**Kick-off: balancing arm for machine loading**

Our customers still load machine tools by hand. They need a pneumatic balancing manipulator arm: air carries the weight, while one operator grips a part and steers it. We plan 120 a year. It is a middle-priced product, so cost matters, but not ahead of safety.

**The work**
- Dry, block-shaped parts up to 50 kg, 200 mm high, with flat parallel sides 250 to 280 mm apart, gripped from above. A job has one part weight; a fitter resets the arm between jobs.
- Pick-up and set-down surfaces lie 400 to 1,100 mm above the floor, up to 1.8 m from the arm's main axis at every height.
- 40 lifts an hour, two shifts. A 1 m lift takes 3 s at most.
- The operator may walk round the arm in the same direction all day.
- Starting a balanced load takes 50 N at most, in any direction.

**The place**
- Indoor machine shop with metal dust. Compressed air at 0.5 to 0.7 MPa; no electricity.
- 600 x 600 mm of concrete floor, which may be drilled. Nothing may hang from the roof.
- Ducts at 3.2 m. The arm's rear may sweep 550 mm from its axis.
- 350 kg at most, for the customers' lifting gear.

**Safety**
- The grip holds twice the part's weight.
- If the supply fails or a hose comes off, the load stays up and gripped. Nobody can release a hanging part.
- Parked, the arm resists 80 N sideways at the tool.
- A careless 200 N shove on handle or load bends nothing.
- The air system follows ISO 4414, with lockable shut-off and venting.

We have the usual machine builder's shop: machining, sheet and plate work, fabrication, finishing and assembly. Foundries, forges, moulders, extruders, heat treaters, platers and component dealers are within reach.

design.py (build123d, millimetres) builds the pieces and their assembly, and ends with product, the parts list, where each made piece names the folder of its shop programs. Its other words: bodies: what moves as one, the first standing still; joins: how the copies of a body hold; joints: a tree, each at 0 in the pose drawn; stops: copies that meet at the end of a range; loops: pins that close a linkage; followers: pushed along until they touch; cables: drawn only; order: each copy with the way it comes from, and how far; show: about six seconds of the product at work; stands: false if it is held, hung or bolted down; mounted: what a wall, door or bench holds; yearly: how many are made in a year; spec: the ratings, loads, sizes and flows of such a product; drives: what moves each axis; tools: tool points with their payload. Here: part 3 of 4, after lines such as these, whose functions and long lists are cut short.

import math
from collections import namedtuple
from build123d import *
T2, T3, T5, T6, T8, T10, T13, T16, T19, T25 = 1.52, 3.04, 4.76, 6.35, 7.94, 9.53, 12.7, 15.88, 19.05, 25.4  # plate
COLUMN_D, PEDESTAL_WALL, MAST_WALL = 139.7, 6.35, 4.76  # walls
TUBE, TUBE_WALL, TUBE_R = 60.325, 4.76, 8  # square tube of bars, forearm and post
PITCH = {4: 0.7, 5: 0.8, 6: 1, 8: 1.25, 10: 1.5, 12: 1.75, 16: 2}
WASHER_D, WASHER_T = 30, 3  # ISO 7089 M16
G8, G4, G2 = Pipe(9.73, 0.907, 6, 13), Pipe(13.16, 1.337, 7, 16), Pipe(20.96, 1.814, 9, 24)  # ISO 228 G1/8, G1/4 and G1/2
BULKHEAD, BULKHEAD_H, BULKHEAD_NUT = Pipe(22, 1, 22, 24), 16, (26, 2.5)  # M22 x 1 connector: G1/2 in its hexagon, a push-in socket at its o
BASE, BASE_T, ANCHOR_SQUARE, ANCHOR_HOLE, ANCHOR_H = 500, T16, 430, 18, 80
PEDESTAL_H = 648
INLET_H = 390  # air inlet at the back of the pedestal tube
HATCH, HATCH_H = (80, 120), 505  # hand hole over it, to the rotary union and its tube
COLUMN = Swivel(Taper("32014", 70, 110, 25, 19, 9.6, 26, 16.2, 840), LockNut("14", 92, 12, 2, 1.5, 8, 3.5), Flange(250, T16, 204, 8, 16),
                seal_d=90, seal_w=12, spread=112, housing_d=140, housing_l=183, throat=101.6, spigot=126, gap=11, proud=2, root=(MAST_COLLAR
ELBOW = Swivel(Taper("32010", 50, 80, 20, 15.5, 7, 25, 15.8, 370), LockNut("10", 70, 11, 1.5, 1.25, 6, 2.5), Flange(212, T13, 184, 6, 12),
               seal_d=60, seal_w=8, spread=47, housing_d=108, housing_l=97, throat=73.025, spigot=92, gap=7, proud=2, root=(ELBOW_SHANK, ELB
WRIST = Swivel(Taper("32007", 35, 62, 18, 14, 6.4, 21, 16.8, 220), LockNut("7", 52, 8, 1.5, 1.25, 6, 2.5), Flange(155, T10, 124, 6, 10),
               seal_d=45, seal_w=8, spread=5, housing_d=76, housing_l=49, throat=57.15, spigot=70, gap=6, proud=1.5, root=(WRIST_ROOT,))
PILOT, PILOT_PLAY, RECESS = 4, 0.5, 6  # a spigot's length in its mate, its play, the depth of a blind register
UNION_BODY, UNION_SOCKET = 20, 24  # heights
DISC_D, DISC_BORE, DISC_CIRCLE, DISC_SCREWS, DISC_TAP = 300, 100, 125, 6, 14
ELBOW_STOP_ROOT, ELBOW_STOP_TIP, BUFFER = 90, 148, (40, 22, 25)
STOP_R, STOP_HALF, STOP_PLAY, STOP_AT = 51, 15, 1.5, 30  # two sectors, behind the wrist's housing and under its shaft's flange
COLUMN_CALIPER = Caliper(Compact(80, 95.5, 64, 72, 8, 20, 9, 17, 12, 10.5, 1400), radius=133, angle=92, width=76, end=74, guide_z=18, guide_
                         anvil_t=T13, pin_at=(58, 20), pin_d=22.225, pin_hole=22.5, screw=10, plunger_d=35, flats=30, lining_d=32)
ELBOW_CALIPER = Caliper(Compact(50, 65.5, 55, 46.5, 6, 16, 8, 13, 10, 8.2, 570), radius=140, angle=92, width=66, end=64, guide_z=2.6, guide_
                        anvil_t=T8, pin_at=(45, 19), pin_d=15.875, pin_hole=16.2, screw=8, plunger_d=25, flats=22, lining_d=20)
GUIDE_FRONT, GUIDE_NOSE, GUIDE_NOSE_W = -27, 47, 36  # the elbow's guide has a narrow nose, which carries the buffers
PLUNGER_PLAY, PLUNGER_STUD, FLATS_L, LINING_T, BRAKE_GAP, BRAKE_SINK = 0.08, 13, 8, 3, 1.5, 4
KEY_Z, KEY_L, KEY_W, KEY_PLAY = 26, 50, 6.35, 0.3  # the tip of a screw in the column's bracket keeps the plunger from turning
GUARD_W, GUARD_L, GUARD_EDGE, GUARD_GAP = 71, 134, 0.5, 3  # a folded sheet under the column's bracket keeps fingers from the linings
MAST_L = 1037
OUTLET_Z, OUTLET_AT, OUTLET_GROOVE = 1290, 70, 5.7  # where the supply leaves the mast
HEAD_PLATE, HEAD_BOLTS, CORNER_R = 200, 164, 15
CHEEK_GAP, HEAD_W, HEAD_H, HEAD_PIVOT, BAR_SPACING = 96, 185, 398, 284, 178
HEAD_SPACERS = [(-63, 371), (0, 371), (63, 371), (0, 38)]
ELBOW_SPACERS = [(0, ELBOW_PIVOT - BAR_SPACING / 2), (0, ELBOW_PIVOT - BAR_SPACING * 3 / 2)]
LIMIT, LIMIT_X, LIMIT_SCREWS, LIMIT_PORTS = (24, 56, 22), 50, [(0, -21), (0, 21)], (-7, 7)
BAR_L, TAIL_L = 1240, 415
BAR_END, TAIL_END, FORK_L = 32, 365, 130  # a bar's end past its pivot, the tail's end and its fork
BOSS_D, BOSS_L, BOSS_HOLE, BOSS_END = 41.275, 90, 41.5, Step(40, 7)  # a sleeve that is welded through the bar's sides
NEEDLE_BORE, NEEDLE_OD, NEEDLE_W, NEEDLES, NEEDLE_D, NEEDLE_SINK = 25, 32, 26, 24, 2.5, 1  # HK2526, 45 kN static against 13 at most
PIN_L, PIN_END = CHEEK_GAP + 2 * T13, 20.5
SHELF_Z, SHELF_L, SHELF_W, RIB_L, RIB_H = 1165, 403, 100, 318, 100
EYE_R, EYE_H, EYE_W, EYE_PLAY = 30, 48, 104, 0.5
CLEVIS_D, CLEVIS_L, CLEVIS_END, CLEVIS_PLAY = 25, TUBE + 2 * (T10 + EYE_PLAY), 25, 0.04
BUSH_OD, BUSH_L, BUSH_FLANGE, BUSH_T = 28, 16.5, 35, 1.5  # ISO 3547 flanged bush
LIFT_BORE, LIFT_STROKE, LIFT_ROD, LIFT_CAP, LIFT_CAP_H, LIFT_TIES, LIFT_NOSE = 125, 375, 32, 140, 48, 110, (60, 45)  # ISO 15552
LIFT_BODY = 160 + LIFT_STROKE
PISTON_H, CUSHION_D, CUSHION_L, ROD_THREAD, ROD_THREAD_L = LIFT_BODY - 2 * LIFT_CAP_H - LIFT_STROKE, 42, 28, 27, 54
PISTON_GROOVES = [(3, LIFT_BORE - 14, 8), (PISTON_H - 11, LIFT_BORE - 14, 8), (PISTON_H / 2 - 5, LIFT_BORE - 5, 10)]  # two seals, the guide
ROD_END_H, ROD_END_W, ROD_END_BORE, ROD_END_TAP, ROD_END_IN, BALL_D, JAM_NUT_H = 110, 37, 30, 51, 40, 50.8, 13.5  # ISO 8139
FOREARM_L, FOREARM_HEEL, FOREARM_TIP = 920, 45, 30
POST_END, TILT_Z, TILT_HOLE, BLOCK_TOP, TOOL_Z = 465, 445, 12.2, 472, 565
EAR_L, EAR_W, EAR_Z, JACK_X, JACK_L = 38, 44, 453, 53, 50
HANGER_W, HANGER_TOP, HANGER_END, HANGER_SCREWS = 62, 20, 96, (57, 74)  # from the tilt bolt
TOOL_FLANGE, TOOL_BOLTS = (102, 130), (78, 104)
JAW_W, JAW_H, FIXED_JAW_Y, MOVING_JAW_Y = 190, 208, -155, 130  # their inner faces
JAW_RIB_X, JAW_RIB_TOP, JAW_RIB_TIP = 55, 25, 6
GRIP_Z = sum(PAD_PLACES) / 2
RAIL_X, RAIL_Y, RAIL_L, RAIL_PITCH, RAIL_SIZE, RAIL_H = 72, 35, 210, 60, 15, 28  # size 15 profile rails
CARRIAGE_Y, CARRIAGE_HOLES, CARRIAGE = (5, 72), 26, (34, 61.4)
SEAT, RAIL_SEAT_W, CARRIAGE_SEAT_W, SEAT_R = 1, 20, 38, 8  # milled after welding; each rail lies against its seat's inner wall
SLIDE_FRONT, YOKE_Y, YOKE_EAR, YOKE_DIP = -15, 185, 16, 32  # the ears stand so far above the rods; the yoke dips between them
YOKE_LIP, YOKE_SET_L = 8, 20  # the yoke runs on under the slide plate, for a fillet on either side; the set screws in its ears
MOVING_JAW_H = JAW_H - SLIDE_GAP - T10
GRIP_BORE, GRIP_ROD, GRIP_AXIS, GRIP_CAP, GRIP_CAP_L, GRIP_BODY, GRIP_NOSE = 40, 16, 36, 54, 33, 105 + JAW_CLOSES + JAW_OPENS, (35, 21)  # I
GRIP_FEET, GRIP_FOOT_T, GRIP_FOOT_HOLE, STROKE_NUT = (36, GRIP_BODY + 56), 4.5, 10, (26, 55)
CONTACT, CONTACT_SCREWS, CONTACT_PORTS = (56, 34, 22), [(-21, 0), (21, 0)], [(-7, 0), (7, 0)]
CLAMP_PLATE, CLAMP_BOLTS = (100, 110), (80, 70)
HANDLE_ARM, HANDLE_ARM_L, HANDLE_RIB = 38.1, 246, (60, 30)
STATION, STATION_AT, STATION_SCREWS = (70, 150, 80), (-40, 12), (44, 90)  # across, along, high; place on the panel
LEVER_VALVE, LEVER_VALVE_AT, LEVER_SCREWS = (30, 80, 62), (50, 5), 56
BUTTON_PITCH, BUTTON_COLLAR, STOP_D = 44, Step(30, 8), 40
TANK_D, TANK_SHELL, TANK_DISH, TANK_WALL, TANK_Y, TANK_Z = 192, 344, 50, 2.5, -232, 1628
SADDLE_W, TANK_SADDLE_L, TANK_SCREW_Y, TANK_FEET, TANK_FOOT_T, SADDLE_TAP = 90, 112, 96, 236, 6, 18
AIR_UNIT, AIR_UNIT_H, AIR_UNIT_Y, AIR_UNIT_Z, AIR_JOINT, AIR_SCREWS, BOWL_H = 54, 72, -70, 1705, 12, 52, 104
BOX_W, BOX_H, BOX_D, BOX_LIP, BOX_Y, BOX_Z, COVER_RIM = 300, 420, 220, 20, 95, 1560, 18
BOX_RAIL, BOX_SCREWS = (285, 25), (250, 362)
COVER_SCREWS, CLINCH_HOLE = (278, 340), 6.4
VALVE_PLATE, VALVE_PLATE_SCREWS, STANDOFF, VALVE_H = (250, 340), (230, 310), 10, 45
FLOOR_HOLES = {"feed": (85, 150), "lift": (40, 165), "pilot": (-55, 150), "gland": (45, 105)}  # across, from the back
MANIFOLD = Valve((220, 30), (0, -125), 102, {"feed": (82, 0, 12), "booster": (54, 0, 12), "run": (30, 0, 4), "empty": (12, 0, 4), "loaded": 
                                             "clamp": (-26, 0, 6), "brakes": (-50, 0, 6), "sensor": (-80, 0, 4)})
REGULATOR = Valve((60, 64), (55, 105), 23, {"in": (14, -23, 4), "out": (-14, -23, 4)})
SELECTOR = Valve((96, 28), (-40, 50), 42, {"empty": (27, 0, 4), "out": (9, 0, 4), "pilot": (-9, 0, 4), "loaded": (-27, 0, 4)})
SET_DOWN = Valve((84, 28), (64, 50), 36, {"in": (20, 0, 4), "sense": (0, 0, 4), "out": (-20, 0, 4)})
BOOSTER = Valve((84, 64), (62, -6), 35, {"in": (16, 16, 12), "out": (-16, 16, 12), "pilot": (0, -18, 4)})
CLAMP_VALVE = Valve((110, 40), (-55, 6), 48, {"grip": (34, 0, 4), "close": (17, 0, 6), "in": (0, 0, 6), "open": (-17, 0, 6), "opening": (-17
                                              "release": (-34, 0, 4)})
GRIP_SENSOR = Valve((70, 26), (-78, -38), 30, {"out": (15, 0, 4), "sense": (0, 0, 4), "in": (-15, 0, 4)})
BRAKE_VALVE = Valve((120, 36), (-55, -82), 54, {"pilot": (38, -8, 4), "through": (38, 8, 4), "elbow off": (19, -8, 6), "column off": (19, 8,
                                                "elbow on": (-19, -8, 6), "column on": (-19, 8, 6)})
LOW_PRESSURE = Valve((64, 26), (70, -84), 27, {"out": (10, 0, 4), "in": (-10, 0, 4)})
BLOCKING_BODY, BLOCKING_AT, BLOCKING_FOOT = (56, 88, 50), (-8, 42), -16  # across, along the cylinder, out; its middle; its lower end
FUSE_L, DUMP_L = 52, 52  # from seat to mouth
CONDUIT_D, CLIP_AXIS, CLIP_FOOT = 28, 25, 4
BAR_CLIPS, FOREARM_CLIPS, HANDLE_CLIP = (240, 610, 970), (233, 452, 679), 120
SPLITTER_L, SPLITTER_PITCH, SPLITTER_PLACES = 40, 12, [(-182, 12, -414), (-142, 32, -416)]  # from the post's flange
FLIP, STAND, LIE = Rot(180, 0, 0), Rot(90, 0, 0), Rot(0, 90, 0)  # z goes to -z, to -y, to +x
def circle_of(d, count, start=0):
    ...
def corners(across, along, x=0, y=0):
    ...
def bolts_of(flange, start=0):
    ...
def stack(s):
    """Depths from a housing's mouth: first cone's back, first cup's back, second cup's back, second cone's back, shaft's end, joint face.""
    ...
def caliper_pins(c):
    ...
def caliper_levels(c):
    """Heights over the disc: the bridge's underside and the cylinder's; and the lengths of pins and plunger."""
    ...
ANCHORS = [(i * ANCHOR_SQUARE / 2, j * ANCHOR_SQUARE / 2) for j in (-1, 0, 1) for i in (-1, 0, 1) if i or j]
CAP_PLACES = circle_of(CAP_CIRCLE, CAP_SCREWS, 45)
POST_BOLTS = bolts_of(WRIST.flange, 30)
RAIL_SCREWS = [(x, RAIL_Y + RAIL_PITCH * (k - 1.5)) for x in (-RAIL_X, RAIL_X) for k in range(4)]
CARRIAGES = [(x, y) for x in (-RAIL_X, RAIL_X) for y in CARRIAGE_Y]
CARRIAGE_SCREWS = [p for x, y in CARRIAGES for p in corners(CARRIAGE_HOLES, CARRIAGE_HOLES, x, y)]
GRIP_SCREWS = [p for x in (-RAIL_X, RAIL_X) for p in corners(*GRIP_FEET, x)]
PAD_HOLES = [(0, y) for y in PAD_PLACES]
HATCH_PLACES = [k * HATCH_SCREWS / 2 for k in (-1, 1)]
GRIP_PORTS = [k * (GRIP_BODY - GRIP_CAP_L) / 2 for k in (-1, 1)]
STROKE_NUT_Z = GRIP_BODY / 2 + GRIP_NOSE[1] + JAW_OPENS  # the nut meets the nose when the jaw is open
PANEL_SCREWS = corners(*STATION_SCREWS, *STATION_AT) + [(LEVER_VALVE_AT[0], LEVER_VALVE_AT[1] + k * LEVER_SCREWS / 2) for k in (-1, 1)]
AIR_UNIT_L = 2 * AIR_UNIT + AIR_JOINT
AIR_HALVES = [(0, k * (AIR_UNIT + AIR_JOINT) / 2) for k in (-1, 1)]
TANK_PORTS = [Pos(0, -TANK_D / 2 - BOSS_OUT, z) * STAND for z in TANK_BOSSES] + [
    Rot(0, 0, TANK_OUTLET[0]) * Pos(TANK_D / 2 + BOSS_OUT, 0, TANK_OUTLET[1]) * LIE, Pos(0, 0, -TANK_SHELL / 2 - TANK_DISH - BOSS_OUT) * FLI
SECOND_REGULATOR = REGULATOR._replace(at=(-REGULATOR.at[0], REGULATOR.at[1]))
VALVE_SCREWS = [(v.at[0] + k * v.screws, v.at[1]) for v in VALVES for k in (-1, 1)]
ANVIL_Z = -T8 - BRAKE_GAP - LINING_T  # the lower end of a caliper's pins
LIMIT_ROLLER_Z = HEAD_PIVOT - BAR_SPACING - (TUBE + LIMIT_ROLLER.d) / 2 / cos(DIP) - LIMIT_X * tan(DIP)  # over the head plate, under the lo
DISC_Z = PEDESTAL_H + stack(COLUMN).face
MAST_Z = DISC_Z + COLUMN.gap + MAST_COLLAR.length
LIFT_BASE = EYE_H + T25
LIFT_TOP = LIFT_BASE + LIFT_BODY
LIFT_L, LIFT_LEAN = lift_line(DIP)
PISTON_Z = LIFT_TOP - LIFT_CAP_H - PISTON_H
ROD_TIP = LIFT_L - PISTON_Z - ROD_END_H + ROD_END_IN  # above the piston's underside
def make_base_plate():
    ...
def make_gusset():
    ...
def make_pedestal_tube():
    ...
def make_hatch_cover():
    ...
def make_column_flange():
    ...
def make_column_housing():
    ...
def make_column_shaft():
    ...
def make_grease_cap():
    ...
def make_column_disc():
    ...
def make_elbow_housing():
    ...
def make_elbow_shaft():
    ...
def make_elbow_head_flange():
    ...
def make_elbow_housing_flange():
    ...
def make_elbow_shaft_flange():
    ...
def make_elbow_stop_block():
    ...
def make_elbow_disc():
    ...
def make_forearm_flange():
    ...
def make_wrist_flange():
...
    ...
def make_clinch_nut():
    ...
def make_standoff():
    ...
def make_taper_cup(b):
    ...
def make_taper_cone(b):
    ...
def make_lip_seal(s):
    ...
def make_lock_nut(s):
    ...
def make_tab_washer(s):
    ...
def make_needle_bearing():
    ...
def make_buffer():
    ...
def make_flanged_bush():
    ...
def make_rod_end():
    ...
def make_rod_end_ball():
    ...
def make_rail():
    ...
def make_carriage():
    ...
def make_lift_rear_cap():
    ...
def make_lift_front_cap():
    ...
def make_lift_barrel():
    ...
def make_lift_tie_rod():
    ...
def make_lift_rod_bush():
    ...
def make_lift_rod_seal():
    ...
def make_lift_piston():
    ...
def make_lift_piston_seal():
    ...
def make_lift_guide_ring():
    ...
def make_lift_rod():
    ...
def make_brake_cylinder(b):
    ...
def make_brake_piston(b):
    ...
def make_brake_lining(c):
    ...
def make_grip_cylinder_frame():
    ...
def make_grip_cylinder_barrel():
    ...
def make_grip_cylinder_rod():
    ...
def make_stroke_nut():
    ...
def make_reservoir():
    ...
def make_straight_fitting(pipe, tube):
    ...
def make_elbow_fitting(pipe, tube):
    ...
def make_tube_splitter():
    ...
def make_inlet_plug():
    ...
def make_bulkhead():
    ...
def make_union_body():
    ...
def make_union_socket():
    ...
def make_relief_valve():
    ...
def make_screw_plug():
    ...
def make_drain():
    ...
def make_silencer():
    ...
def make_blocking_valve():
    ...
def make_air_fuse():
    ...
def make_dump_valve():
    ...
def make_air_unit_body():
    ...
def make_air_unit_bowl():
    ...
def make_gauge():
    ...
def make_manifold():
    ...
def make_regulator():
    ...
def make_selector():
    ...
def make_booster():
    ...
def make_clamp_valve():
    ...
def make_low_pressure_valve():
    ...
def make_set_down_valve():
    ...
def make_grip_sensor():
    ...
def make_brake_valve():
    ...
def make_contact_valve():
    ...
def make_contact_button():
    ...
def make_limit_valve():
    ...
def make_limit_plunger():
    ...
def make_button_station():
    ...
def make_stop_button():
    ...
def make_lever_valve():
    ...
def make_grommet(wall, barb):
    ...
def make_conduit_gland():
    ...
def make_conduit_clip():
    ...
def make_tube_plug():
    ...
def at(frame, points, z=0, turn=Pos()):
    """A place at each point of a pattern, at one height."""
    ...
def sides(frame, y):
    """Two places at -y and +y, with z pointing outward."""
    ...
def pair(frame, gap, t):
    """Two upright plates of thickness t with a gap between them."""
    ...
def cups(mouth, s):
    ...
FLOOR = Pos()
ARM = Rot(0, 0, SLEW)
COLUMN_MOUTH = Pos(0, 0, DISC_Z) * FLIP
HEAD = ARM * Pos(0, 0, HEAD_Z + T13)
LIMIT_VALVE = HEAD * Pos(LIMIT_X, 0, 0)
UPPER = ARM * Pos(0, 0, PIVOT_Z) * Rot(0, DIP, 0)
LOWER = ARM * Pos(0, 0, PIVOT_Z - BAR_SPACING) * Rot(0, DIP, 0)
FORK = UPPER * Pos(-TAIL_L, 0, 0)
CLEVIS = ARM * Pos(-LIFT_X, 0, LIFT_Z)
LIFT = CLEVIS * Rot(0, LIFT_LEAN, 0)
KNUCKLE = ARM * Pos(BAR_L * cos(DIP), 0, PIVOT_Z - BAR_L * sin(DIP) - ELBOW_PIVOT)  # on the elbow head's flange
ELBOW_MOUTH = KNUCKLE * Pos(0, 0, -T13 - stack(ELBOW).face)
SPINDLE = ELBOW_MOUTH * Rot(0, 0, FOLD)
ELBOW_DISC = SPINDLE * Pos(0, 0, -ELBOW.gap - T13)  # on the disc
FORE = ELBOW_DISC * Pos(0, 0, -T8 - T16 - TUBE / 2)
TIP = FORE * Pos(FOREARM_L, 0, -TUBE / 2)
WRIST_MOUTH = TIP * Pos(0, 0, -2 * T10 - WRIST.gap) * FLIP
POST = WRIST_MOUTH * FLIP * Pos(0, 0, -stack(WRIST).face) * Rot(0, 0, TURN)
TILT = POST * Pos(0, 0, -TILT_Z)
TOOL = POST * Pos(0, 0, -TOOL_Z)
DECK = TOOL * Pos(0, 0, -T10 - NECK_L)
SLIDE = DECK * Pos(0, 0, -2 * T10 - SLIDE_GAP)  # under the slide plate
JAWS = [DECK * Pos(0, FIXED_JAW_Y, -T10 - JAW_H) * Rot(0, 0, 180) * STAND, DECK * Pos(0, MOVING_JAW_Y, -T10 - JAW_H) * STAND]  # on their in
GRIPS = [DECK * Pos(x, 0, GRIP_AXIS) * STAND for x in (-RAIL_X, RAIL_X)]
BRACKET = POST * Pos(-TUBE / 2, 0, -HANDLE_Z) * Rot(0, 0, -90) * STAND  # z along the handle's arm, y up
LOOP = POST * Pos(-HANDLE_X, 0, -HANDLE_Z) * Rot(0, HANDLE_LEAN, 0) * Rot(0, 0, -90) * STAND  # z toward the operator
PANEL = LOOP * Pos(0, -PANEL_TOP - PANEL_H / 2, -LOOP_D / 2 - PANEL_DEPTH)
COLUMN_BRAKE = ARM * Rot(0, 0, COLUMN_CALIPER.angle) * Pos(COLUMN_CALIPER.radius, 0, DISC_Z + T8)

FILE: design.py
ELBOW_BRAKE = ELBOW_MOUTH * Rot(0, 0, ELBOW_CALIPER.angle) * Pos(ELBOW_CALIPER.radius, 0, -ELBOW.gap - T13)
CALIPERS = {"Column": (COLUMN_CALIPER, COLUMN_BRAKE), "Elbow": (ELBOW_CALIPER, ELBOW_BRAKE)}
BRAKES = {name: frame * Pos(0, 0, caliper_levels(c).cylinder) for name, (c, frame) in CALIPERS.items()}
KEY = COLUMN_BRAKE * Pos(0, 0, KEY_Z) * STAND
HATCH_AT = Pos(0, 0, BASE_T + HATCH_H)
UNION = Pos(0, 0, PEDESTAL_H - PILOT)  # on the grease cap
SOCKET = ARM * UNION * Pos(0, 0, BULKHEAD_H + UNION_BODY)
PADS = [place for j in JAWS for place in at(j, PAD_HOLES, T6)]  # between plate and rubber
CONTACT_VALVE = JAWS[1] * Pos(0, GRIP_Z, -T10) * Rot(0, 180, 0)
YOKE = DECK * Pos(0, YOKE_Y + T10, GRIP_AXIS) * STAND
TANK = ARM * Pos(0, TANK_Y, TANK_Z)
TANK_SCREWS = [p for k in (-1, 1) for p in sides(ARM * Pos(0, -TANK_SCREW_Y, TANK_Z + k * TANK_FEET / 2) * Rot(0, 0, 90), SADDLE_W / 2 + TANK_FOOT_T)]
AIR = ARM * Pos(COLUMN_D / 2 + T6 + AIR_UNIT / 2, AIR_UNIT_Y, AIR_UNIT_Z)
BOX = ARM * Pos(0, BOX_Y, BOX_Z) * Rot(0, 0, 180) * STAND  # z toward the cover, y up
BOX_FLOOR = BOX * Pos(0, T2 - BOX_H / 2, 0) * STAND  # z down, y toward the cover
BOARD = BOX * Pos(0, 0, T2 + STANDOFF + T6)
GLAND = BOX_FLOOR * Pos(*FLOOR_HOLES["gland"], T2)
PIVOTS = [UPPER, LOWER, UPPER * Pos(BAR_L, 0, 0), LOWER * Pos(BAR_L, 0, 0)]
CAPS = [UPPER * Pos(-TAIL_END - T5, 0, 0), FORE * Pos(-FOREARM_HEEL - T5, 0, 0), FORE * Pos(FOREARM_L + FOREARM_TIP, 0, 0),
        UPPER * Pos(BAR_L + BAR_END, 0, 0), LOWER * Pos(-BAR_END - T5, 0, 0), LOWER * Pos(BAR_L + BAR_END, 0, 0)]
SPACERS = [HEAD * Pos(x, 0, z) for x, z in HEAD_SPACERS] + [KNUCKLE * Pos(x, 0, z) for x, z in ELBOW_SPACERS]
CLIPS = [*at(LOWER, [(x, 0) for x in BAR_CLIPS], -TUBE / 2, FLIP), *at(FORE, [(x, 0) for x in FOREARM_CLIPS], -TUBE / 2, FLIP),
         BRACKET * Pos(HANDLE_ARM / 2, 0, T10 + HANDLE_CLIP) * LIE]
INLET = Pos(0, COLUMN_D / 2, BASE_T + INLET_H) * Rot(-90, 0, 0)
OUTLET = ARM * Rot(0, 0, OUTLET_AT) * Pos(COLUMN_D / 2, 0, OUTLET_Z) * LIE
SPLITTERS = [POST * Pos(*place) * LIE for place in SPLITTER_PLACES]
AIR_ELBOWS = [AIR * Pos(0, k * AIR_UNIT_L / 2, 0) * Rot(0, 0, 90 * k) * LIE for k in (1, -1)]  # inlet, outlet
DUMP = TANK * TANK_PORTS[3]
TANK_ELBOWS = [TANK * TANK_PORTS[0] * Rot(0, 0, -90), DUMP * Pos(0, 0, DUMP_L)]
BLOCKING = LIFT * Pos(0, LIFT_CAP / 2, LIFT_TOP - LIFT_CAP_H / 2) * Rot(0, 0, 180) * STAND
FUSE = BLOCKING * Pos(0, BLOCKING_FOOT, BLOCKING_AT[1]) * STAND
BRAKE_FITTINGS = [BRAKES[name] * Pos(0, c.cylinder.body / 2, z) * Rot(-90, 0, 0)
                  for name, (c, _) in CALIPERS.items() for z in (c.cylinder.port, c.cylinder.length - c.cylinder.port)]
GRIP_ELBOWS = [DECK * Pos(x, y, GRIP_AXIS + GRIP_CAP / 2) * Rot(0, 0, 90) for x in (-RAIL_X, RAIL_X) for y in GRIP_PORTS]

if __name__ == "__main__":
    nut_16, nut_12, nut_10, nut_8, washer = make_nut(16), make_nut(12), make_nut(10), make_nut(8), make_washer()
    elbow_fitting = make_elbow_fitting(G2, 12)

    def each(places, piece):
        return [place * piece for place in places]

    def on_pivots(y):
        return [place for p in PIVOTS for place in sides(p, y)]

    def on_pins(name, z, turn=Pos()):
        c, frame = CALIPERS[name]
        return at(frame, caliper_pins(c), z, turn)

    def on_cylinder(name):
        b = CALIPERS[name][0].cylinder
        return at(BRAKES[name], corners(b.holes, b.holes), b.length - BRAKE_SINK)

    column, elbow = caliper_levels(COLUMN_CALIPER), caliper_levels(ELBOW_CALIPER)
    assembly = Compound(children=[
        # pedestal
        FLOOR * make_base_plate(),  # Base plate-1
        Pos(0, 0, BASE_T) * make_pedestal_tube(),  # Pedestal tube-1
        *each([Rot(0, 0, 45 + 90 * k) * Pos(COLUMN_D / 2, T13 / 2, BASE_T) * STAND for k in range(4)], make_gusset()),  # Gusset
        *each([Pos(0, 0, PEDESTAL_H - T16), Pos(0, 0, PEDESTAL_H)], make_column_flange()),  # Column flange
        *each(at(FLOOR, ANCHORS), make_anchor()),  # Anchor
        *each(at(FLOOR, ANCHORS, BASE_T), washer),  # Anchor washer
        *each(at(FLOOR, ANCHORS, BASE_T + WASHER_T), nut_16),  # Anchor nut
        *each([INLET, UNION], make_bulkhead()),  # Bulkhead connector
        INLET * Pos(0, 0, BULKHEAD_H) * make_inlet_plug(),  # Air inlet plug-1
        HATCH_AT * make_hatch_cover(),  # Hatch cover-1
        *each([HATCH_AT * Pos(0, COLUMN_D / 2 + T2, z) * Rot(-90, 0, 0) for z in HATCH_PLACES], make_cap_screw(6, 10)),  # Hatch screw
        *each(at(FLOOR, bolts_of(COLUMN.flange, 22.5), PEDESTAL_H + T16 + WASHER_T), make_cap_screw(16, 55)),  # Column bolt
        *each(at(FLOOR, bolts_of(COLUMN.flange, 22.5), PEDESTAL_H + T16), washer),  # Column washer
        *each(at(FLOOR, bolts_of(COLUMN.flange, 22.5), PEDESTAL_H - T16, FLIP), nut_16),  # Column nut
        # column swivel
        COLUMN_MOUTH * make_column_housing(),  # Column housing-1
        ARM * COLUMN_MOUTH * make_column_shaft(),  # Column shaft-1
        *each(cups(COLUMN_MOUTH, COLUMN), make_taper_cup(COLUMN.bearing)),  # Column bearing cup
        *each(cups(COLUMN_MOUTH, COLUMN), make_taper_cone(COLUMN.bearing)),  # Column bearing cone
        COLUMN_MOUTH * Pos(0, 0, 1) * make_lip_seal(COLUMN),  # Column seal-1
        ARM * COLUMN_MOUTH * Pos(0, 0, stack(COLUMN).far_cone) * make_tab_washer(COLUMN),  # Column tab washer-1
        ARM * COLUMN_MOUTH * Pos(0, 0, stack(COLUMN).far_cone + COLUMN.nut.washer) * make_lock_nut(COLUMN),  # Column lock nut-1
        UNION * Pos(0, 0, -T3) * make_grease_cap(),  # Grease cap-1
        *each(at(UNION, CAP_PLACES, -T3, FLIP), make_cap_screw(4, 10)),  # Grease cap screw
        UNION * Pos(0, 0, -T3) * FLIP * make_nut(BULKHEAD.d, *BULKHEAD_NUT),  # Bulkhead nut-1
        UNION * Pos(0, 0, BULKHEAD_H) * make_union_body(),  # Rotary union body-1
        SOCKET * make_union_socket(),  # Rotary union socket-1
        Pos(0, 0, DISC_Z) * make_column_disc(),  # Column disc-1
        *each(at(FLOOR, circle_of(DISC_CIRCLE, DISC_SCREWS), DISC_Z + T8), make_countersunk_screw(6, 20)),  # Disc screw
        # calipers
        COLUMN_BRAKE * Pos(0, 0, COLUMN_CALIPER.guide_z) * make_column_brake_bracket(),  # Column brake bracket-1
        COLUMN_BRAKE * Pos(COLUMN_CALIPER.end - GUARD_EDGE, 0, (COLUMN_CALIPER.guide_z - T8) / 2) * Rot(0, 0, -90) * STAND * make_column_brake_guard(),  # Column brake guard-1
        KEY * Pos(0, 0, COLUMN_CALIPER.flats / 2 + KEY_PLAY + KEY_L) * make_hex_bolt(6, KEY_L),  # Key screw-1
        KEY * Pos(0, 0, COLUMN_CALIPER.width / 2) * make_nut(6),  # Key nut-1
        COLUMN_BRAKE * Pos(0, 0, column.bridge) * make_column_caliper_bridge(),  # Column caliper bridge-1
        *each(on_pins("Column", ANVIL_Z + column.pin_l / 2), make_column_caliper_pin()),  # Column caliper pin
        *each(on_pins("Column", column.cylinder), make_cap_screw(10, 25)),  # Column caliper screw
        COLUMN_BRAKE * Pos(0, 0, ANVIL_Z) * FLIP * make_column_caliper_anvil(),  # Column caliper anvil-1
        *each(on_pins("Column", ANVIL_Z - COLUMN_CALIPER.anvil_t, FLIP), make_countersunk_screw(10, 25)),  # Column anvil screw
        *each([COLUMN_BRAKE * Pos(0, 0, z) for z in (ANVIL_Z, BRAKE_GAP)], make_brake_lining(COLUMN_CALIPER)),  # Column brake lining
        COLUMN_BRAKE * Pos(0, 0, BRAKE_GAP + LINING_T) * make_column_brake_plunger(),  # Column brake plunger-1
        BRAKES["Column"] * make_brake_cylinder(COLUMN_CALIPER.cylinder),  # Column brake cylinder-1
        BRAKES["Column"] * make_brake_piston(COLUMN_CALIPER.cylinder),  # Column brake piston-1
        *each(on_cylinder("Column"), make_cap_screw(8, 70)),  # Column brake screw
        ELBOW_BRAKE * Pos(0, 0, ELBOW_CALIPER.guide_z + T25) * make_elbow_brake_bracket(),  # Elbow brake bracket-1
        ELBOW_BRAKE * Pos(0, 0, ELBOW_CALIPER.guide_z) * make_caliper_guide(),  # Caliper guide-1
        *each(sides(ELBOW_BRAKE * Pos(GUIDE_FRONT + BUFFER[0] / 2, 0, ELBOW_CALIPER.guide_z + BUFFER[1] / 2), GUIDE_NOSE_W / 2), make_buffer()),  # Stop buffer
        ELBOW_BRAKE * Pos(0, 0, elbow.bridge) * make_elbow_caliper_bridge(),  # Elbow caliper bridge-1
        *each(on_pins("Elbow", ANVIL_Z + elbow.pin_l / 2), make_elbow_caliper_pin()),  # Elbow caliper pin
        *each(on_pins("Elbow", elbow.cylinder), make_cap_screw(8, 20)),  # Elbow caliper screw
        ELBOW_BRAKE * Pos(0, 0, ANVIL_Z) * FLIP * make_elbow_caliper_anvil(),  # Elbow caliper anvil-1
        *each(on_pins("Elbow", ANVIL_Z - ELBOW_CALIPER.anvil_t, FLIP), make_countersunk_screw(8, 20)),  # Elbow anvil screw
        *each([ELBOW_BRAKE * Pos(0, 0, z) for z in (ANVIL_Z, BRAKE_GAP)], make_brake_lining(ELBOW_CALIPER)),  # Elbow brake lining
        ELBOW_BRAKE * Pos(0, 0, BRAKE_GAP + LINING_T) * make_elbow_brake_plunger(),  # Elbow brake plunger-1
        BRAKES["Elbow"] * make_brake_cylinder(ELBOW_CALIPER.cylinder),  # Elbow brake cylinder-1
        BRAKES["Elbow"] * make_brake_piston(ELBOW_CALIPER.cylinder),  # Elbow brake piston-1
        *each(on_cylinder("Elbow"), make_cap_screw(6, 60)),  # Elbow brake screw
        *each(BRAKE_FITTINGS, make_straight_fitting(G8, 6)),  # Brake fitting
        # mast and head
        ARM * Pos(0, 0, MAST_Z) * make_mast(),  # Mast-1
        ARM * Pos(0, 0, SHELF_Z - T13 - RIB_H) * make_mast_ring(),  # Mast ring-1
        OUTLET * Pos(0, 0, -OUTLET_GROOVE) * make_grommet(OUTLET_GROOVE, 0.8),  # Mast grommet-1
        ARM * Pos(0, 0, MAST_Z + MAST_L) * make_mast_plate(),  # Mast plate-1
        HEAD * Pos(0, 0, -T13) * make_head_plate(),  # Head plate-1
        *each(pair(HEAD, CHEEK_GAP, T13), make_head_cheek()),  # Head cheek

        *each(at(HEAD, corners(HEAD_BOLTS, HEAD_BOLTS)), make_cap_screw(12, 40)),  # Head bolt
        *each(at(HEAD, corners(HEAD_BOLTS, HEAD_BOLTS), -2 * T13, FLIP), nut_12),  # Head nut
        LIMIT_VALVE * make_limit_valve(),  # Limit valve-1
        LIMIT_VALVE * Pos(0, 0, LIMIT_ROLLER_Z) * make_limit_plunger(),  # Limit valve plunger-1
        *each(at(LIMIT_VALVE, LIMIT_SCREWS, LIMIT[2]), make_cap_screw(4, 30)),  # Limit valve screw
        *each([s * STAND for s in SPACERS], make_cheek_spacer()),  # Cheek spacer
        *each([p for s in SPACERS for p in sides(s, CHEEK_GAP / 2 + T13)], make_cap_screw(10, 30)),  # Spacer screw
        ARM * Pos(0, 0, SHELF_Z - T13) * Rot(0, 0, 180) * make_shelf(),  # Shelf-1
        ARM * Pos(-COLUMN_D / 2, T10 / 2, SHELF_Z - T13) * STAND * Rot(0, 0, 180) * make_shelf_rib(),  # Shelf rib-1
        *each(pair(CLEVIS, TUBE, T10), make_shelf_lug()),  # Shelf lug
        # parallelogram
        UPPER * make_upper_bar(),  # Upper bar-1
        LOWER * make_lower_bar(),  # Lower bar-1
        *each([place * LIE for place in CAPS], make_tube_cap()),  # Tube cap
        *each(pair(FORK, TUBE, T10), make_tail_fork()),  # Tail fork
        *each([p * STAND for p in PIVOTS], make_pivot_boss()),  # Pivot boss
        *each([p * STAND for p in PIVOTS], make_pivot_pin()),  # Pivot pin
        *each(on_pivots(BOSS_L / 2 - NEEDLE_SINK - NEEDLE_W), make_needle_bearing()),  # Pivot bearing
        *each(on_pivots(BOSS_L / 2), make_pivot_collar()),  # Pivot collar
        *each(on_pivots(PIN_L / 2), washer),  # Pivot washer
        *each(on_pivots(PIN_L / 2 + WASHER_T), nut_16),  # Pivot nut
        # lift cylinder
        LIFT * Pos(0, 0, EYE_H) * make_cylinder_foot(),  # Cylinder foot-1
        *each(pair(LIFT, TUBE - 2 * (EYE_PLAY + BUSH_T + T16), T16), make_cylinder_eye()),  # Cylinder eye
        *each(sides(LIFT, TUBE / 2 - EYE_PLAY - BUSH_T), make_flanged_bush()),  # Eye bush
        *each(at(LIFT, corners(LIFT_TIES, LIFT_TIES), EYE_H, FLIP), make_cap_screw(12, 40)),  # Foot screw
        *each([CLEVIS * STAND, FORK * STAND], make_cylinder_pin()),  # Cylinder pin
        *each(sides(CLEVIS, CLEVIS_L / 2) + sides(FORK, CLEVIS_L / 2), washer),  # Cylinder pin washer
        *each(sides(CLEVIS, CLEVIS_L / 2 + WASHER_T) + sides(FORK, CLEVIS_L / 2 + WASHER_T), make_nylon_nut(16)),  # Cylinder pin nut
        LIFT * Pos(0, 0, LIFT_BASE + LIFT_CAP_H) * make_lift_rear_cap(),  # Lift cylinder rear cap-1
        LIFT * Pos(0, 0, LIFT_TOP - LIFT_CAP_H) * make_lift_front_cap(),  # Lift cylinder front cap-1
        LIFT * Pos(0, 0, LIFT_BASE + LIFT_CAP_H) * make_lift_barrel(),  # Lift cylinder barrel-1
        *each(at(LIFT, corners(LIFT_TIES, LIFT_TIES), LIFT_BASE + LIFT_CAP_H / 2), make_lift_tie_rod()),  # Lift cylinder tie rod
        LIFT * Pos(0, 0, LIFT_TOP - 8) * make_lift_rod_bush(),  # Lift cylinder rod bush-1
        LIFT * Pos(0, 0, LIFT_TOP + LIFT_NOSE[1] - 8) * make_lift_rod_seal(),  # Lift cylinder rod seal-1
        LIFT * Pos(0, 0, PISTON_Z) * make_lift_piston(),  # Lift cylinder piston-1
        *each([LIFT * Pos(0, 0, PISTON_Z + groove[0]) for groove in PISTON_GROOVES[:2]], make_lift_piston_seal()),  # Lift cylinder piston seal
        LIFT * Pos(0, 0, PISTON_Z + PISTON_GROOVES[2][0]) * make_lift_guide_ring(),  # Lift cylinder guide ring-1
        LIFT * Pos(0, 0, PISTON_Z) * make_lift_rod(),  # Lift cylinder rod-1
        LIFT * Pos(0, 0, LIFT_L - ROD_END_H - JAM_NUT_H) * make_nut(ROD_THREAD, 41, JAM_NUT_H),  # Rod jam nut-1
        LIFT * Pos(0, 0, LIFT_L) * make_rod_end(),  # Rod end-1
        FORK * STAND * make_rod_end_ball(),  # Rod end ball-1
        *each([p * FLIP for p in sides(FORK, TUBE / 2 - EYE_PLAY)], make_rod_end_collar()),  # Rod end collar
        BLOCKING * make_blocking_valve(),  # Blocking valve-1
        FUSE * make_air_fuse(),  # Air fuse-1
        LIFT * Pos(0, LIFT_CAP / 2, LIFT_BASE + LIFT_CAP_H / 2) * Rot(-90, 0, 0) * make_silencer(),  # Silencer-1
        # elbow
        *each(pair(KNUCKLE, CHEEK_GAP, T13), make_elbow_cheek()),  # Elbow cheek
        KNUCKLE * FLIP * make_elbow_head_flange(),  # Elbow head flange-1
        ELBOW_MOUTH * Pos(0, 0, ELBOW.housing_l) * make_elbow_housing_flange(),  # Elbow housing flange-1
        *each(at(KNUCKLE, bolts_of(ELBOW.flange)), make_cap_screw(12, 40)),  # Elbow bolt
        *each(at(KNUCKLE, bolts_of(ELBOW.flange), -2 * T13, FLIP), nut_12),  # Elbow nut
        ELBOW_MOUTH * make_elbow_housing(),  # Elbow housing-1
        SPINDLE * make_elbow_shaft(),  # Elbow shaft-1
        *each(cups(ELBOW_MOUTH, ELBOW), make_taper_cup(ELBOW.bearing)),  # Elbow bearing cup
        *each(cups(ELBOW_MOUTH, ELBOW), make_taper_cone(ELBOW.bearing)),  # Elbow bearing cone
        ELBOW_MOUTH * Pos(0, 0, 1) * make_lip_seal(ELBOW),  # Elbow seal-1
        SPINDLE * Pos(0, 0, stack(ELBOW).far_cone) * make_tab_washer(ELBOW),  # Elbow tab washer-1
        SPINDLE * Pos(0, 0, stack(ELBOW).far_cone + ELBOW.nut.washer) * make_lock_nut(ELBOW),  # Elbow lock nut-1
        ELBOW_DISC * make_elbow_shaft_flange(),  # Elbow shaft flange-1
        ELBOW_DISC * Pos(0, 0, T13) * make_elbow_stop_block(),  # Elbow stop block-1
        ELBOW_DISC * Pos(0, 0, -T8) * make_elbow_disc(),  # Elbow disc-1
        # forearm and wrist
        ELBOW_DISC * Pos(0, 0, -T8 - T16) * make_forearm_flange(),  # Forearm flange-1
        *each(at(ELBOW_DISC, bolts_of(ELBOW.flange)[1:], T13), make_cap_screw(12, 50)),  # Forearm bolt
        *each(at(ELBOW_DISC, bolts_of(ELBOW.flange)[1:], -T8 - T16, FLIP), nut_12),  # Forearm nut
        ELBOW_DISC * Pos(ELBOW.flange.circle / 2, 0, T13) * make_cap_screw(12, 35),  # Forearm screw-1
        FORE * make_forearm(),  # Forearm-1
        *each([TIP * FLIP, TIP * Pos(0, 0, -2 * T10)], make_wrist_flange()),  # Wrist flange
        *each(at(TIP, bolts_of(WRIST.flange, 180)[1:]), make_cap_screw(10, 30)),  # Wrist bolt
        *each(at(TIP, bolts_of(WRIST.flange, 180)[1:], -2 * T10, FLIP), nut_10),  # Wrist nut
        WRIST_MOUTH * make_wrist_shaft(),  # Wrist shaft-1
        WRIST_MOUTH * make_wrist_housing(),  # Wrist housing-1
        *each(cups(WRIST_MOUTH, WRIST), make_taper_cup(WRIST.bearing)),  # Wrist bearing cup
        *each(cups(WRIST_MOUTH, WRIST), make_taper_cone(WRIST.bearing)),  # Wrist bearing cone
        WRIST_MOUTH * Pos(0, 0, 1) * make_lip_seal(WRIST),  # Wrist seal-1
        WRIST_MOUTH * Pos(0, 0, stack(WRIST).far_cone) * make_tab_washer(WRIST),  # Wrist tab washer-1
        WRIST_MOUTH * Pos(0, 0, stack(WRIST).far_cone + WRIST.nut.washer) * make_lock_nut(WRIST),  # Wrist lock nut-1
        *each([TIP * Rot(0, 0, STOP_AT) * Pos(STOP_PLAY, 0, -2 * T10 - T16), POST * Rot(0, 0, STOP_AT) * Pos(0, 0, stack(WRIST).face - STOP_PLAY - T16)], make_wrist_stop()),  # Wrist stop
        POST * make_wrist_housing_flange(),  # Wrist housing flange-1
        # post and levelling joint
        POST * Pos(0, 0, -T13) * make_post_flange(),  # Post flange-1
        *each(at(POST, POST_BOLTS, T10), make_cap_screw(10, 35)),  # Post bolt
        *each(at(POST, POST_BOLTS, -T13, FLIP), nut_10),  # Post nut
        POST * LIE * make_post(),  # Post-1
        TILT * Pos(0, TUBE / 2, 0) * STAND * make_post_sleeve(),  # Post sleeve-1
        *each([POST * Rot(0, 0, a) * Pos(TUBE / 2, 0, -EAR_Z) for a in (0, 180)], make_post_ear()),  # Post ear
        *each(at(POST, [(JACK_X, 0), (-JACK_X, 0)], JACK_L - BLOCK_TOP), make_hex_bolt(10, JACK_L)),  # Jack screw
        *each(at(POST, [(JACK_X, 0), (-JACK_X, 0)], T13 - EAR_Z), nut_10),  # Jack nut
        *each(pair(TILT, TUBE, T10), make_hanger()),  # Hanger
        sides(TILT, TUBE / 2 + T10)[0] * make_hex_bolt(12, 100),  # Tilt bolt-1
        sides(TILT, TUBE / 2 + T10)[1] * make_nylon_nut(12),  # Tilt nut-1
        *each([p for z in HANGER_SCREWS for p in sides(TILT * Pos(0, 0, -z), TUBE / 2 + T10)], make_cap_screw(8, 20)),  # Hanger screw
        POST * Pos(0, 0, -BLOCK_TOP - T10) * make_jack_plate(),  # Jack plate-1
        POST * Pos(0, 0, -BLOCK_TOP - T10) * LIE * make_tilt_block(),  # Tilt block-1
        *each([TOOL, TOOL * Pos(0, 0, -T10)], make_tool_flange()),  # Tool flange
        *each(at(TOOL, corners(*TOOL_BOLTS), T10), make_cap_screw(8, 30)),  # Tool bolt
        *each(at(TOOL, corners(*TOOL_BOLTS), -T10, FLIP), nut_8),  # Tool nut
        # clamp
        DECK * make_neck(),  # Neck-1
        DECK * Pos(0, 0, -T10) * make_deck(),  # Deck-1
        JAWS[0] * Pos(0, 0, -T10) * make_fixed_jaw(),  # Fixed jaw-1
        JAWS[1] * Pos(0, 0, -T10) * make_moving_jaw(),  # Moving jaw-1
        *each([JAWS[0] * Pos(x + T10 / 2, JAW_H, -T10) * LIE * FLIP for x in (-JAW_RIB_X, JAW_RIB_X)], make_fixed_jaw_rib()),  # Fixed jaw rib
        *each([JAWS[1] * Pos(x + T10 / 2, MOVING_JAW_H, -T10) * LIE * FLIP for x in (-JAW_RIB_X, JAW_RIB_X)], make_moving_jaw_rib()),  # Moving jaw rib
        *each(JAWS, make_pad_plate()),  # Pad plate
        *each(PADS, make_jaw_pad()),  # Jaw pad
        *each(PADS, make_countersunk_screw(5, 12)),  # Pad screw
        SLIDE * make_slide_plate(),  # Slide plate-1
        YOKE * make_yoke(),  # Yoke-1
        *each([YOKE * Pos(k * (RAIL_X + 6 + YOKE_SET_L), 0, T10 / 2) * Rot(0, 90 * k, 0) for k in (-1, 1)], make_set_screw(5, YOKE_SET_L)),  # Yoke set screw
        *each(at(DECK, [(-RAIL_X, RAIL_Y), (RAIL_X, RAIL_Y)], SEAT - T10, FLIP), make_rail()),  # Rail
        *each(at(DECK, CARRIAGES, SEAT - T10, FLIP), make_carriage()),  # Carriage
        *each(at(DECK, RAIL_SCREWS), make_cap_screw(5, 16)),  # Rail screw
        *each(at(SLIDE, CARRIAGE_SCREWS, 0, FLIP), make_cap_screw(4, 14)),  # Carriage screw
        *each(GRIPS, make_grip_cylinder_frame()),  # Clamp cylinder frame
        *each(GRIPS, make_grip_cylinder_barrel()),  # Clamp cylinder barrel
        *each(GRIPS, make_grip_cylinder_rod()),  # Clamp cylinder rod
        *each([g * Pos(0, 0, STROKE_NUT_Z) for g in GRIPS], make_stroke_nut()),  # Clamp cylinder stroke nut
        *each([p for g in GRIPS for p in (g * Pos(0, 0, -YOKE_Y), g * Pos(0, 0, -YOKE_Y - T10) * FLIP)], make_nut(12, height=6)),  # Yoke nut
        *each(at(DECK, GRIP_SCREWS, GRIP_FOOT_T), make_cap_screw(8, 16)),  # Clamp cylinder screw with thread lock
        *each(GRIP_ELBOWS, make_elbow_fitting(G4, 6)),  # Clamp fitting
        CONTACT_VALVE * make_contact_valve(),  # Contact valve-1
        CONTACT_VALVE * make_contact_button(),  # Contact valve button-1
        *each(at(CONTACT_VALVE, CONTACT_SCREWS, CONTACT[2]), make_cap_screw(4, 30)),  # Contact valve screw
        *each(SPLITTERS, make_tube_splitter()),  # Tube splitter
        # handle
        *each([BRACKET, BRACKET * Pos(0, 0, -TUBE - T10)], make_handle_clamp_plate()),  # Handle clamp plate
        *each(at(BRACKET, corners(*CLAMP_BOLTS), T10), make_cap_screw(8, 90)),  # Handle bolt
        *each(at(BRACKET, corners(*CLAMP_BOLTS), -TUBE - T10, FLIP), nut_8),  # Handle nut
        BRACKET * Pos(0, 0, T10) * make_handle_arm(),  # Handle arm-1
        BRACKET * Pos(-T6 / 2, -HANDLE_ARM / 2, T10) * Rot(0, -90, 0) * FLIP * make_handle_rib(),  # Handle rib-1
        BRACKET * Pos(0, 0, T10 + HANDLE_ARM_L) * make_tube_plug(),  # Handle plug-1
        LOOP * make_handle_loop(),  # Handle loop-1
        PANEL * make_handle_panel(),  # Handle panel-1
        PANEL * Pos(*STATION_AT, T3) * make_button_station(),  # Button station-1
        PANEL * Pos(*STATION_AT, T3) * Pos(0, -BUTTON_PITCH, STATION[2]) * make_stop_button(),  # Stop button-1
        PANEL * Pos(*LEVER_VALVE_AT, T3) * make_lever_valve(),  # Brake lever valve-1
        *each(at(PANEL, PANEL_SCREWS, 0, FLIP), make_cap_screw(5, 12)),  # Panel screw
        # reservoir and air unit
        *each([ARM * Pos(0, 0, TANK_Z + k * TANK_FEET / 2 - T19 / 2) * Rot(0, 0, -90) for k in (-1, 1)], make_reservoir_saddle()),  # Reservoir saddle
        TANK * make_reservoir(),  # Reservoir-1
        *each(TANK_SCREWS, make_cap_screw(8, 20)),  # Reservoir screw with thread lock
        TANK_ELBOWS[0] * elbow_fitting,  # Check valve elbow-1
        *each([TANK_ELBOWS[1], *AIR_ELBOWS], elbow_fitting),  # Supply elbow
        DUMP * make_dump_valve(),  # Dump valve-1
        TANK * TANK_PORTS[1] * make_relief_valve(),  # Relief valve-1
        TANK * TANK_PORTS[2] * make_screw_plug(),  # Reservoir plug-1
        TANK * TANK_PORTS[4] * make_drain(),  # Drain cock-1
        ARM * Pos(COLUMN_D / 2, AIR_UNIT_Y / 2, AIR_UNIT_Z) * Rot(0, 0, 90) * STAND * make_air_unit_bracket(),  # Air unit bracket-1
        AIR * make_air_unit_body(),  # Air unit body-1
        *each(at(AIR, AIR_HALVES, -AIR_UNIT_H / 2), make_air_unit_bowl()),  # Air unit bowl
        AIR * Pos(AIR_UNIT / 2, AIR_HALVES[0][1], 0) * LIE * make_gauge(),  # Air unit gauge-1
        *each([AIR * Pos(AIR_UNIT / 2, 0, k * AIR_SCREWS / 2) * LIE for k in (-1, 1)], make_cap_screw(6, 60)),  # Air unit screw
        # control box
        *each([ARM * Pos(0, 0, BOX_Z + k * BOX_SCREWS[1] / 2 - T10 / 2) * Rot(0, 0, 90) for k in (-1, 1)], make_box_saddle()),  # Box saddle
        *each([BOX * Pos(0, k * BOX_SCREWS[1] / 2, -T6) for k in (-1, 1)], make_box_rail()),  # Box rail
        BOX * make_box_shell(),  # Box shell-1
        BOX * Pos(0, BOX_H / 2, 0) * STAND * make_box_roof(),  # Box roof-1
        BOX_FLOOR * make_box_floor(),  # Box floor-1
        BOX * Pos(0, 0, BOX_D + T2) * FLIP * make_box_cover(),  # Box cover-1
        *each(at(BOX, corners(*BOX_SCREWS), T2), make_cap_screw(6, 10)),  # Box screw
        *each(at(BOX, corners(*COVER_SCREWS), BOX_D - T2, FLIP), make_clinch_nut()),  # Cover nut
        *each(at(BOX, corners(*COVER_SCREWS), BOX_D + T2), make_cap_screw(5, 10)),  # Cover screw
        BOARD * Pos(0, 0, -T6) * make_valve_plate(),  # Valve plate-1
        *each(at(BOX, corners(*VALVE_PLATE_SCREWS), T2), make_standoff()),  # Valve plate spacer
        *each(at(BOARD, corners(*VALVE_PLATE_SCREWS)), make_cap_screw(6, 25)),  # Valve plate screw
        *each(at(BOX, corners(*VALVE_PLATE_SCREWS), 0, FLIP), make_nut(6)),  # Valve plate nut
        BOARD * Pos(*MANIFOLD.at) * make_manifold(),  # Manifold-1
        *each(at(BOARD, [REGULATOR.at, SECOND_REGULATOR.at]), make_regulator()),  # Balance regulator
        BOARD * Pos(*SELECTOR.at) * make_selector(),  # Selector valve-1
        BOARD * Pos(*BOOSTER.at) * make_booster(),  # Volume booster-1
        BOARD * Pos(*CLAMP_VALVE.at) * make_clamp_valve(),  # Clamp valve-1
        BOARD * Pos(*LOW_PRESSURE.at) * make_low_pressure_valve(),  # Low pressure valve-1
        BOARD * Pos(*SET_DOWN.at) * make_set_down_valve(),  # Set-down valve-1
        BOARD * Pos(*GRIP_SENSOR.at) * make_grip_sensor(),  # Grip sensor-1
        BOARD * Pos(*BRAKE_VALVE.at) * make_brake_valve(),  # Brake valve-1
        *each(at(BOARD, VALVE_SCREWS, VALVE_H), make_cap_screw(4, 50)),  # Valve screw
        *each(at(BOX_FLOOR, [FLOOR_HOLES[name] for name in ("feed", "lift", "pilot")]), make_grommet(T2, 2.5)),  # Grommet
        GLAND * make_conduit_gland(),  # Conduit gland-1
        GLAND * Pos(0, 0, -T2) * FLIP * make_nut(32, 36, 4.6),  # Gland nut-1
        *each(CLIPS, make_conduit_clip()),  # Conduit clip
        *each([c * Pos(0, 0, CLIP_FOOT) for c in CLIPS], make_cap_screw(4, 10)),  # Clip screw
    ])


# ================================================================ the product
def point(frame, x=0, y=0, z=0):
    return [round(v, 3) for v in (frame * Pos(x, y, z)).position]


def way(frame, x=0, y=0, z=0):
    return [round(v, 6) for v in ((frame * Pos(x, y, z)).position - frame.position).normalized()]


def copies(name, *numbers):
    return [f"{name}-{n}" for n in numbers or (1,)]


def every(name, count):
    return copies(name, *range(1, count + 1))


def one_each(*names):
    return [f"{name}-1" for name in names]


YELLOW, ZINC, BLACK, GREY = "#eab308 paint", "zinc steel", "blackened steel", "#9a9c98 paint"
S235, S355, C45, ALLOY, SHEET = "mild steel S235", "structural steel S355", "steel C45", "alloy steel 42CrMo4", "steel DC01"


def made(names, material, finish):
    return {name: {"folder": name.lower().replace(" ", "_"), "material": material, "finish": finish} for name in names.split(", ")}


def standard(names, size, finish=BLACK):
    return {name: {"bought": size, "finish": finish} for name in names.split(", ")}


def unit(sold_as, material, finish, grams, threads=()):
    return {"bought": sold_as, "material": material, "finish": finish, "grams": grams, **({"threads": list(threads)} if threads else {})}


def thread(d, pitch, place, length, male=False):
    """A thread that runs down -z from a place."""
    return {"male": male, "d": d, "pitch": pitch, "from": point(place), "to": point(place, z=-length)}


def stud_thread(pipe):
    return [thread(pipe.d, pipe.pitch, Pos(), pipe.length, True)]


def swivel_parts(name, s):
    b, n = s.bearing, s.nut
    bearing = f"taper roller bearing {b.name}, {b.bore} x {b.od} x {b.width}"
    return {f"{name} bearing cup": unit(bearing, "bearing steel 100Cr6", "ground steel", round(0.33 * b.grams)),
            f"{name} bearing cone": unit(bearing, "bearing steel 100Cr6", "ground steel", round(0.67 * b.grams)),
            f"{name} seal": unit(f"rotary shaft seal {s.seal_d} x {b.od} x {s.seal_w}, type A, NBR", "rubber NBR", "black rubber", b.od // 3),
            f"{name} tab washer": unit(f"tab washer MB{n.name}", "steel", "steel", round(b.bore**2 / 150)),
            f"{name} lock nut": unit(f"bearing lock nut KM{n.name}, M{b.bore} x {n.pitch}", "steel", "steel", b.bore * n.height // 4,
                                     [thread(b.bore, n.pitch, Pos(0, 0, n.height), n.height)])}


def brake_parts(name):
    c = CALIPERS[name][0]
    b = c.cylinder
    sold_as = f"compact air cylinder {b.bore} x 10, inside thread M{b.thread}, {0.6 * math.pi / 4 * b.bore**2:.0f} N at 6 bar"
    return {f"{name} brake cylinder": unit(sold_as, "aluminium", "aluminium", round(0.8 * b.grams), [
                thread(G8.d, G8.pitch, sides(Pos(0, 0, z), b.body / 2)[1], 7.5) for z in (b.port, b.length - b.port)]),
            f"{name} brake piston": unit(sold_as, "stainless steel", "stainless steel", round(0.2 * b.grams), [
                thread(b.thread, PITCH[b.thread], Pos(0, 0, -b.rod_out) * FLIP, PLUNGER_STUD + 3)]),
            f"{name} brake lining": unit(f"brake lining disc {c.lining_d} x {LINING_T}", "bakelite", "#4a3b2e plastic", round(c.lining_d**2 / 200))}


LIFT_UNIT = "tie-rod air cylinder 125 x 375, low-friction seals, cushioned, 6880 N pull at 6 bar"
GRIP_UNIT = "through-rod air cylinder 40 x 50 with extended rod, stroke nut and feet, 633 N at 6 bar"
AIR_SET = "air filter and regulator G1/2 with gauge, 0.5 to 8.5 bar"
RAIL_UNIT = "profile rail and carriages 15, standard, tapped from below, 210 long, 11.4 kN"
ROD_END_UNIT = "cylinder rod eye ISO 8139, M27 x 2, bore 30"
UNION_UNIT = "rotary air union G1/2 with push-in socket for 12 mm tube"
CONTACT_UNIT = "3/2 mushroom-head air valve, normally closed, spring return, opens at 2 of its 4 mm travel, 4 mm ports"
LIMIT_UNIT = "3/2 roller-plunger air valve with overtravel, normally open, spring return, shuts at 2 of its 11 mm travel, 4 mm ports"
STATION_UNIT = "station of a 3/2 and a 5/2 shrouded push-button air valve and a latching stop button, 4 mm ports"

pieces = {
    **made("Base plate, Gusset, Column flange, Mast ring, Mast plate, Head plate, Head cheek, Shelf, Shelf rib, Shelf lug, Tube cap, Tail fork, Cylinder foot, Cylinder eye, "
           "Column brake bracket, Column brake guard, Caliper guide, Column caliper bridge, Elbow caliper bridge, Elbow cheek, Elbow head flange, Elbow housing flange, "
           "Forearm flange, Wrist housing flange, Post flange, Post sleeve, Post ear, Hanger, Tilt block, Jack plate, Tool flange, Neck, Deck, Fixed jaw, Moving jaw, "
           "Fixed jaw rib, Moving jaw rib, Pad plate, Slide plate, Yoke, Handle clamp plate, Handle arm, Handle rib, Handle loop, Handle panel, Reservoir saddle, "
           "Air unit bracket, Box saddle, Box rail, Cheek spacer", S235, YELLOW),
    **made("Pedestal tube, Mast, Column housing, Elbow housing, Wrist housing, Upper bar, Lower bar, Pivot boss, Forearm, Post, Column caliper anvil, Elbow caliper anvil, "
           "Elbow brake bracket, Elbow shaft flange, Wrist flange, Wrist stop", S355, YELLOW),
    **made("Column shaft", C45, YELLOW),
    **made("Elbow shaft, Wrist shaft", C45, "ground steel"),
    **made("Pivot pin", "case-hardening steel 16MnCr5", "ground steel"),
    **made("Pivot collar", "acetal (POM)", "black plastic"),
    **made("Cylinder pin", ALLOY, ZINC),
    **made("Rod end collar, Column brake plunger, Elbow brake plunger, Column caliper pin, Elbow caliper pin", C45, ZINC),
    **made("Column disc, Elbow disc, Grease cap", S235, ZINC),
    **made("Box shell, Box roof, Box floor, Box cover", SHEET, GREY),
    **made("Hatch cover", SHEET, YELLOW),
    **made("Valve plate", "aluminium 5052-H32", "aluminium"),
    **made("Jaw pad", "rubber NBR", "black rubber"),
    **made("Elbow stop block", S235, YELLOW),
    # Every screw in a tapped hole, and every plain nut, is set with medium thread lock
    **standard("Anchor washer", "ISO7089 M16", ZINC), **standard("Anchor nut", "ISO4032 M16", ZINC),
    **standard("Column washer, Cylinder pin washer, Pivot washer", "ISO7089 M16"), **standard("Column nut, Pivot nut", "ISO4032 M16"),
    **standard("Cylinder pin nut", "ISO7040 M16"), **standard("Tilt nut", "ISO7040 M12"),
    **standard("Head nut, Elbow nut, Forearm nut", "ISO4032 M12"), **standard("Wrist nut, Post nut, Jack nut", "ISO4032 M10"),
    **standard("Tool nut, Handle nut", "ISO4032 M8"), **standard("Valve plate nut", "ISO4032 M6", ZINC), **standard("Yoke nut", "ISO4035 M12x1.25", ZINC),
    **standard("Column bolt", "ISO4762 M16x55"), **standard("Head bolt, Elbow bolt, Foot screw", "ISO4762 M12x40"),
    **standard("Forearm bolt", "ISO4762 M12x50"), **standard("Forearm screw", "ISO4762 M12x35"), **standard("Tilt bolt", "ISO4017 M12x100", ZINC),
    **standard("Spacer screw", "ISO4762 M10x30", YELLOW), **standard("Wrist bolt", "ISO4762 M10x30"), **standard("Post bolt", "ISO4762 M10x35"),
    **standard("Jack screw", "ISO4017 M10x50"), **standard("Elbow caliper screw, Hanger screw", "ISO4762 M8x20"), **standard("Elbow anvil screw", "ISO10642 M8x20"),
    **standard("Column caliper screw", "ISO4762 M10x25"), **standard("Column anvil screw", "ISO10642 M10x25"), **standard("Column brake screw", "ISO4762 M8x70"),
    **standard("Key screw", "ISO4017 M6x50"), **standard("Key nut", "ISO4032 M6"), **standard("Hatch screw", "ISO4762 M6x10"), **standard("Yoke set screw", "ISO4026 M5x20"),
    **standard("Tool bolt", "ISO4762 M8x30"), **standard("Handle bolt", "ISO4762 M8x90"), **standard("Reservoir screw with thread lock", "ISO4762 M8x20", YELLOW),
    **standard("Disc screw", "ISO10642 M6x20", ZINC), **standard("Elbow brake screw", "ISO4762 M6x60"), **standard("Clamp cylinder screw with thread lock", "ISO4762 M8x16"),
    **standard("Air unit screw", "ISO4762 M6x60", ZINC), **standard("Box screw", "ISO4762 M6x10", ZINC), **standard("Valve plate screw", "ISO4762 M6x25", ZINC),
    **standard("Pad screw", "ISO10642 M5x12"), **standard("Rail screw", "ISO4762 M5x16"), **standard("Panel screw", "ISO4762 M5x12"),
    **standard("Cover screw", "ISO4762 M5x10"), **standard("Cover nut", "CLINCH M5", ZINC), **standard("Clip screw, Grease cap screw", "ISO4762 M4x10"),
    **standard("Valve screw", "ISO4762 M4x50", ZINC), **standard("Carriage screw", "ISO4762 M4x14"), **standard("Contact valve screw, Limit valve screw", "ISO4762 M4x30"),

    **swivel_parts("Column", COLUMN), **swivel_parts("Elbow", ELBOW), **swivel_parts("Wrist", WRIST), **brake_parts("Column"), **brake_parts("Elbow"),
    "Anchor": unit("chemical anchor stud M16, the part above the floor", "steel", ZINC, 120, [thread(16, 2, Pos(0, 0, ANCHOR_H - 10), ANCHOR_H - 10 - BASE_T, True)]),
    "Pivot bearing": unit("drawn cup needle bearing HK2526, 25 x 32 x 26, 45 kN static", "bearing steel 100Cr6", "ground steel", 48),
    "Stop buffer": unit("polyurethane buffer pad 40 x 22 x 25, 90 Shore A", "rubber", "black rubber", 27),
    "Eye bush": unit("flanged composite bush 25 x 28 x 16.5, flange 35", "bronze", "bronze", 20),
    "Rod end": unit(ROD_END_UNIT, "steel", ZINC, 900, [thread(ROD_THREAD, 2, Pos(0, 0, -ROD_END_H) * FLIP, ROD_END_TAP)]),
    "Rod end ball": unit(ROD_END_UNIT, "bearing steel 100Cr6", "chrome", 230),
    "Rod jam nut": unit("thin hexagon nut M27 x 2", "steel", ZINC, 90, [thread(ROD_THREAD, 2, FLIP, JAM_NUT_H)]),
    "Lift cylinder rear cap": unit(LIFT_UNIT, "aluminium", "#aeb0ad paint", 1700, [
        *[thread(12, 1.75, p, LIFT_CAP_H) for p in at(FLOOR, corners(LIFT_TIES, LIFT_TIES))],
        thread(G2.d, G2.pitch, sides(Pos(0, 0, -LIFT_CAP_H / 2), LIFT_CAP / 2)[1], 16)]),
    "Lift cylinder front cap": unit(LIFT_UNIT, "aluminium", "#aeb0ad paint", 1900, [
        *[thread(12, 1.75, p, LIFT_CAP_H) for p in at(FLOOR, corners(LIFT_TIES, LIFT_TIES), LIFT_CAP_H)],
        thread(G2.d, G2.pitch, sides(Pos(0, 0, LIFT_CAP_H / 2), LIFT_CAP / 2)[1], 16)]),
    "Lift cylinder barrel": unit(LIFT_UNIT, "aluminium", "aluminium", 1900),
    "Lift cylinder tie rod": unit(LIFT_UNIT, "steel", ZINC, 430, [thread(12, 1.75, p, LIFT_CAP_H / 2 + 4, True) for p in (FLIP, Pos(0, 0, LIFT_BODY - LIFT_CAP_H))]),
    "Lift cylinder rod bush": unit(LIFT_UNIT, "bronze", "bronze", 150),
    "Lift cylinder rod seal": unit(LIFT_UNIT, "rubber NBR", "black rubber", 5),
    "Lift cylinder piston": unit(LIFT_UNIT, "aluminium", "aluminium", 1500, [thread(ROD_THREAD, 2, Pos(0, 0, -CUSHION_L) * FLIP, PISTON_H + 2 * CUSHION_L)]),
    "Lift cylinder piston seal": unit(LIFT_UNIT, "rubber NBR", "black rubber", 22),
    "Lift cylinder guide ring": unit(LIFT_UNIT, "acetal (POM)", "blue plastic", 14),
    "Lift cylinder rod": unit(LIFT_UNIT, "steel", "chrome", 3600, [
        thread(ROD_THREAD, 2, Pos(0, 0, ROD_TIP), ROD_THREAD_L, True), thread(ROD_THREAD, 2, Pos(0, 0, -CUSHION_L) * FLIP, PISTON_H + 2 * CUSHION_L, True)]),
    "Clamp cylinder frame": unit(GRIP_UNIT, "aluminium", "black paint", 520, [
        thread(G4.d, G4.pitch, sides(Pos(0, 0, z), GRIP_CAP / 2)[1], 9) for z in GRIP_PORTS]),
    "Clamp cylinder barrel": unit(GRIP_UNIT, "aluminium", "aluminium", 180),
    "Clamp cylinder rod": unit(GRIP_UNIT, "steel", "chrome", 600, [
        thread(12, 1.25, Pos(0, 0, 12 - YOKE_Y), 32, True), thread(12, 1.25, Pos(0, 0, STROKE_NUT_Z) * FLIP, STROKE_NUT[1] - 4, True)]),
    "Clamp cylinder stroke nut": unit(GRIP_UNIT, "steel", BLACK, 170, [thread(12, 1.25, FLIP, STROKE_NUT[1])]),
    "Rail": unit(RAIL_UNIT, "bearing steel", "ground steel", 305, [thread(5, 0.8, Pos(0, RAIL_PITCH * (k - 1.5), 0) * FLIP, 8) for k in range(4)]),
    "Carriage": unit(RAIL_UNIT, "bearing steel", "ground steel", 180, [thread(4, 0.7, p, 6) for p in at(FLOOR, corners(CARRIAGE_HOLES, CARRIAGE_HOLES), RAIL_H)]),
    "Reservoir": unit("air reservoir 11 L, 10 bar, certified, five G1/2 bosses", "steel", YELLOW, 6900, [thread(G2.d, G2.pitch, p, 11) for p in TANK_PORTS]),
    "Air inlet plug": unit("quick-coupling plug G1/2", "brass", "chrome", 60, stud_thread(G2)),
    "Bulkhead connector": unit("bulkhead connector M22 x 1, G1/2 inside, push-in socket for 12 mm tube", "brass", "chrome", 70,
                               [*stud_thread(BULKHEAD), thread(G2.d, G2.pitch, Pos(0, 0, BULKHEAD_H), G2.length + 2)]),
    "Bulkhead nut": unit("hex lock nut M22x1, 26 across flats, 2.5 high", "brass", "chrome", 4, [thread(BULKHEAD.d, BULKHEAD.pitch, FLIP, BULKHEAD_NUT[1])]),
    "Rotary union body": unit(UNION_UNIT, "brass", "chrome", 60, stud_thread(G2)),
    "Rotary union socket": unit(UNION_UNIT, "brass", "chrome", 35),
    "Check valve elbow": unit("push-in elbow G1/2 with check valve, 12 mm tube", "acetal (POM)", "#d4d4d0 plastic", 60, stud_thread(G2)),
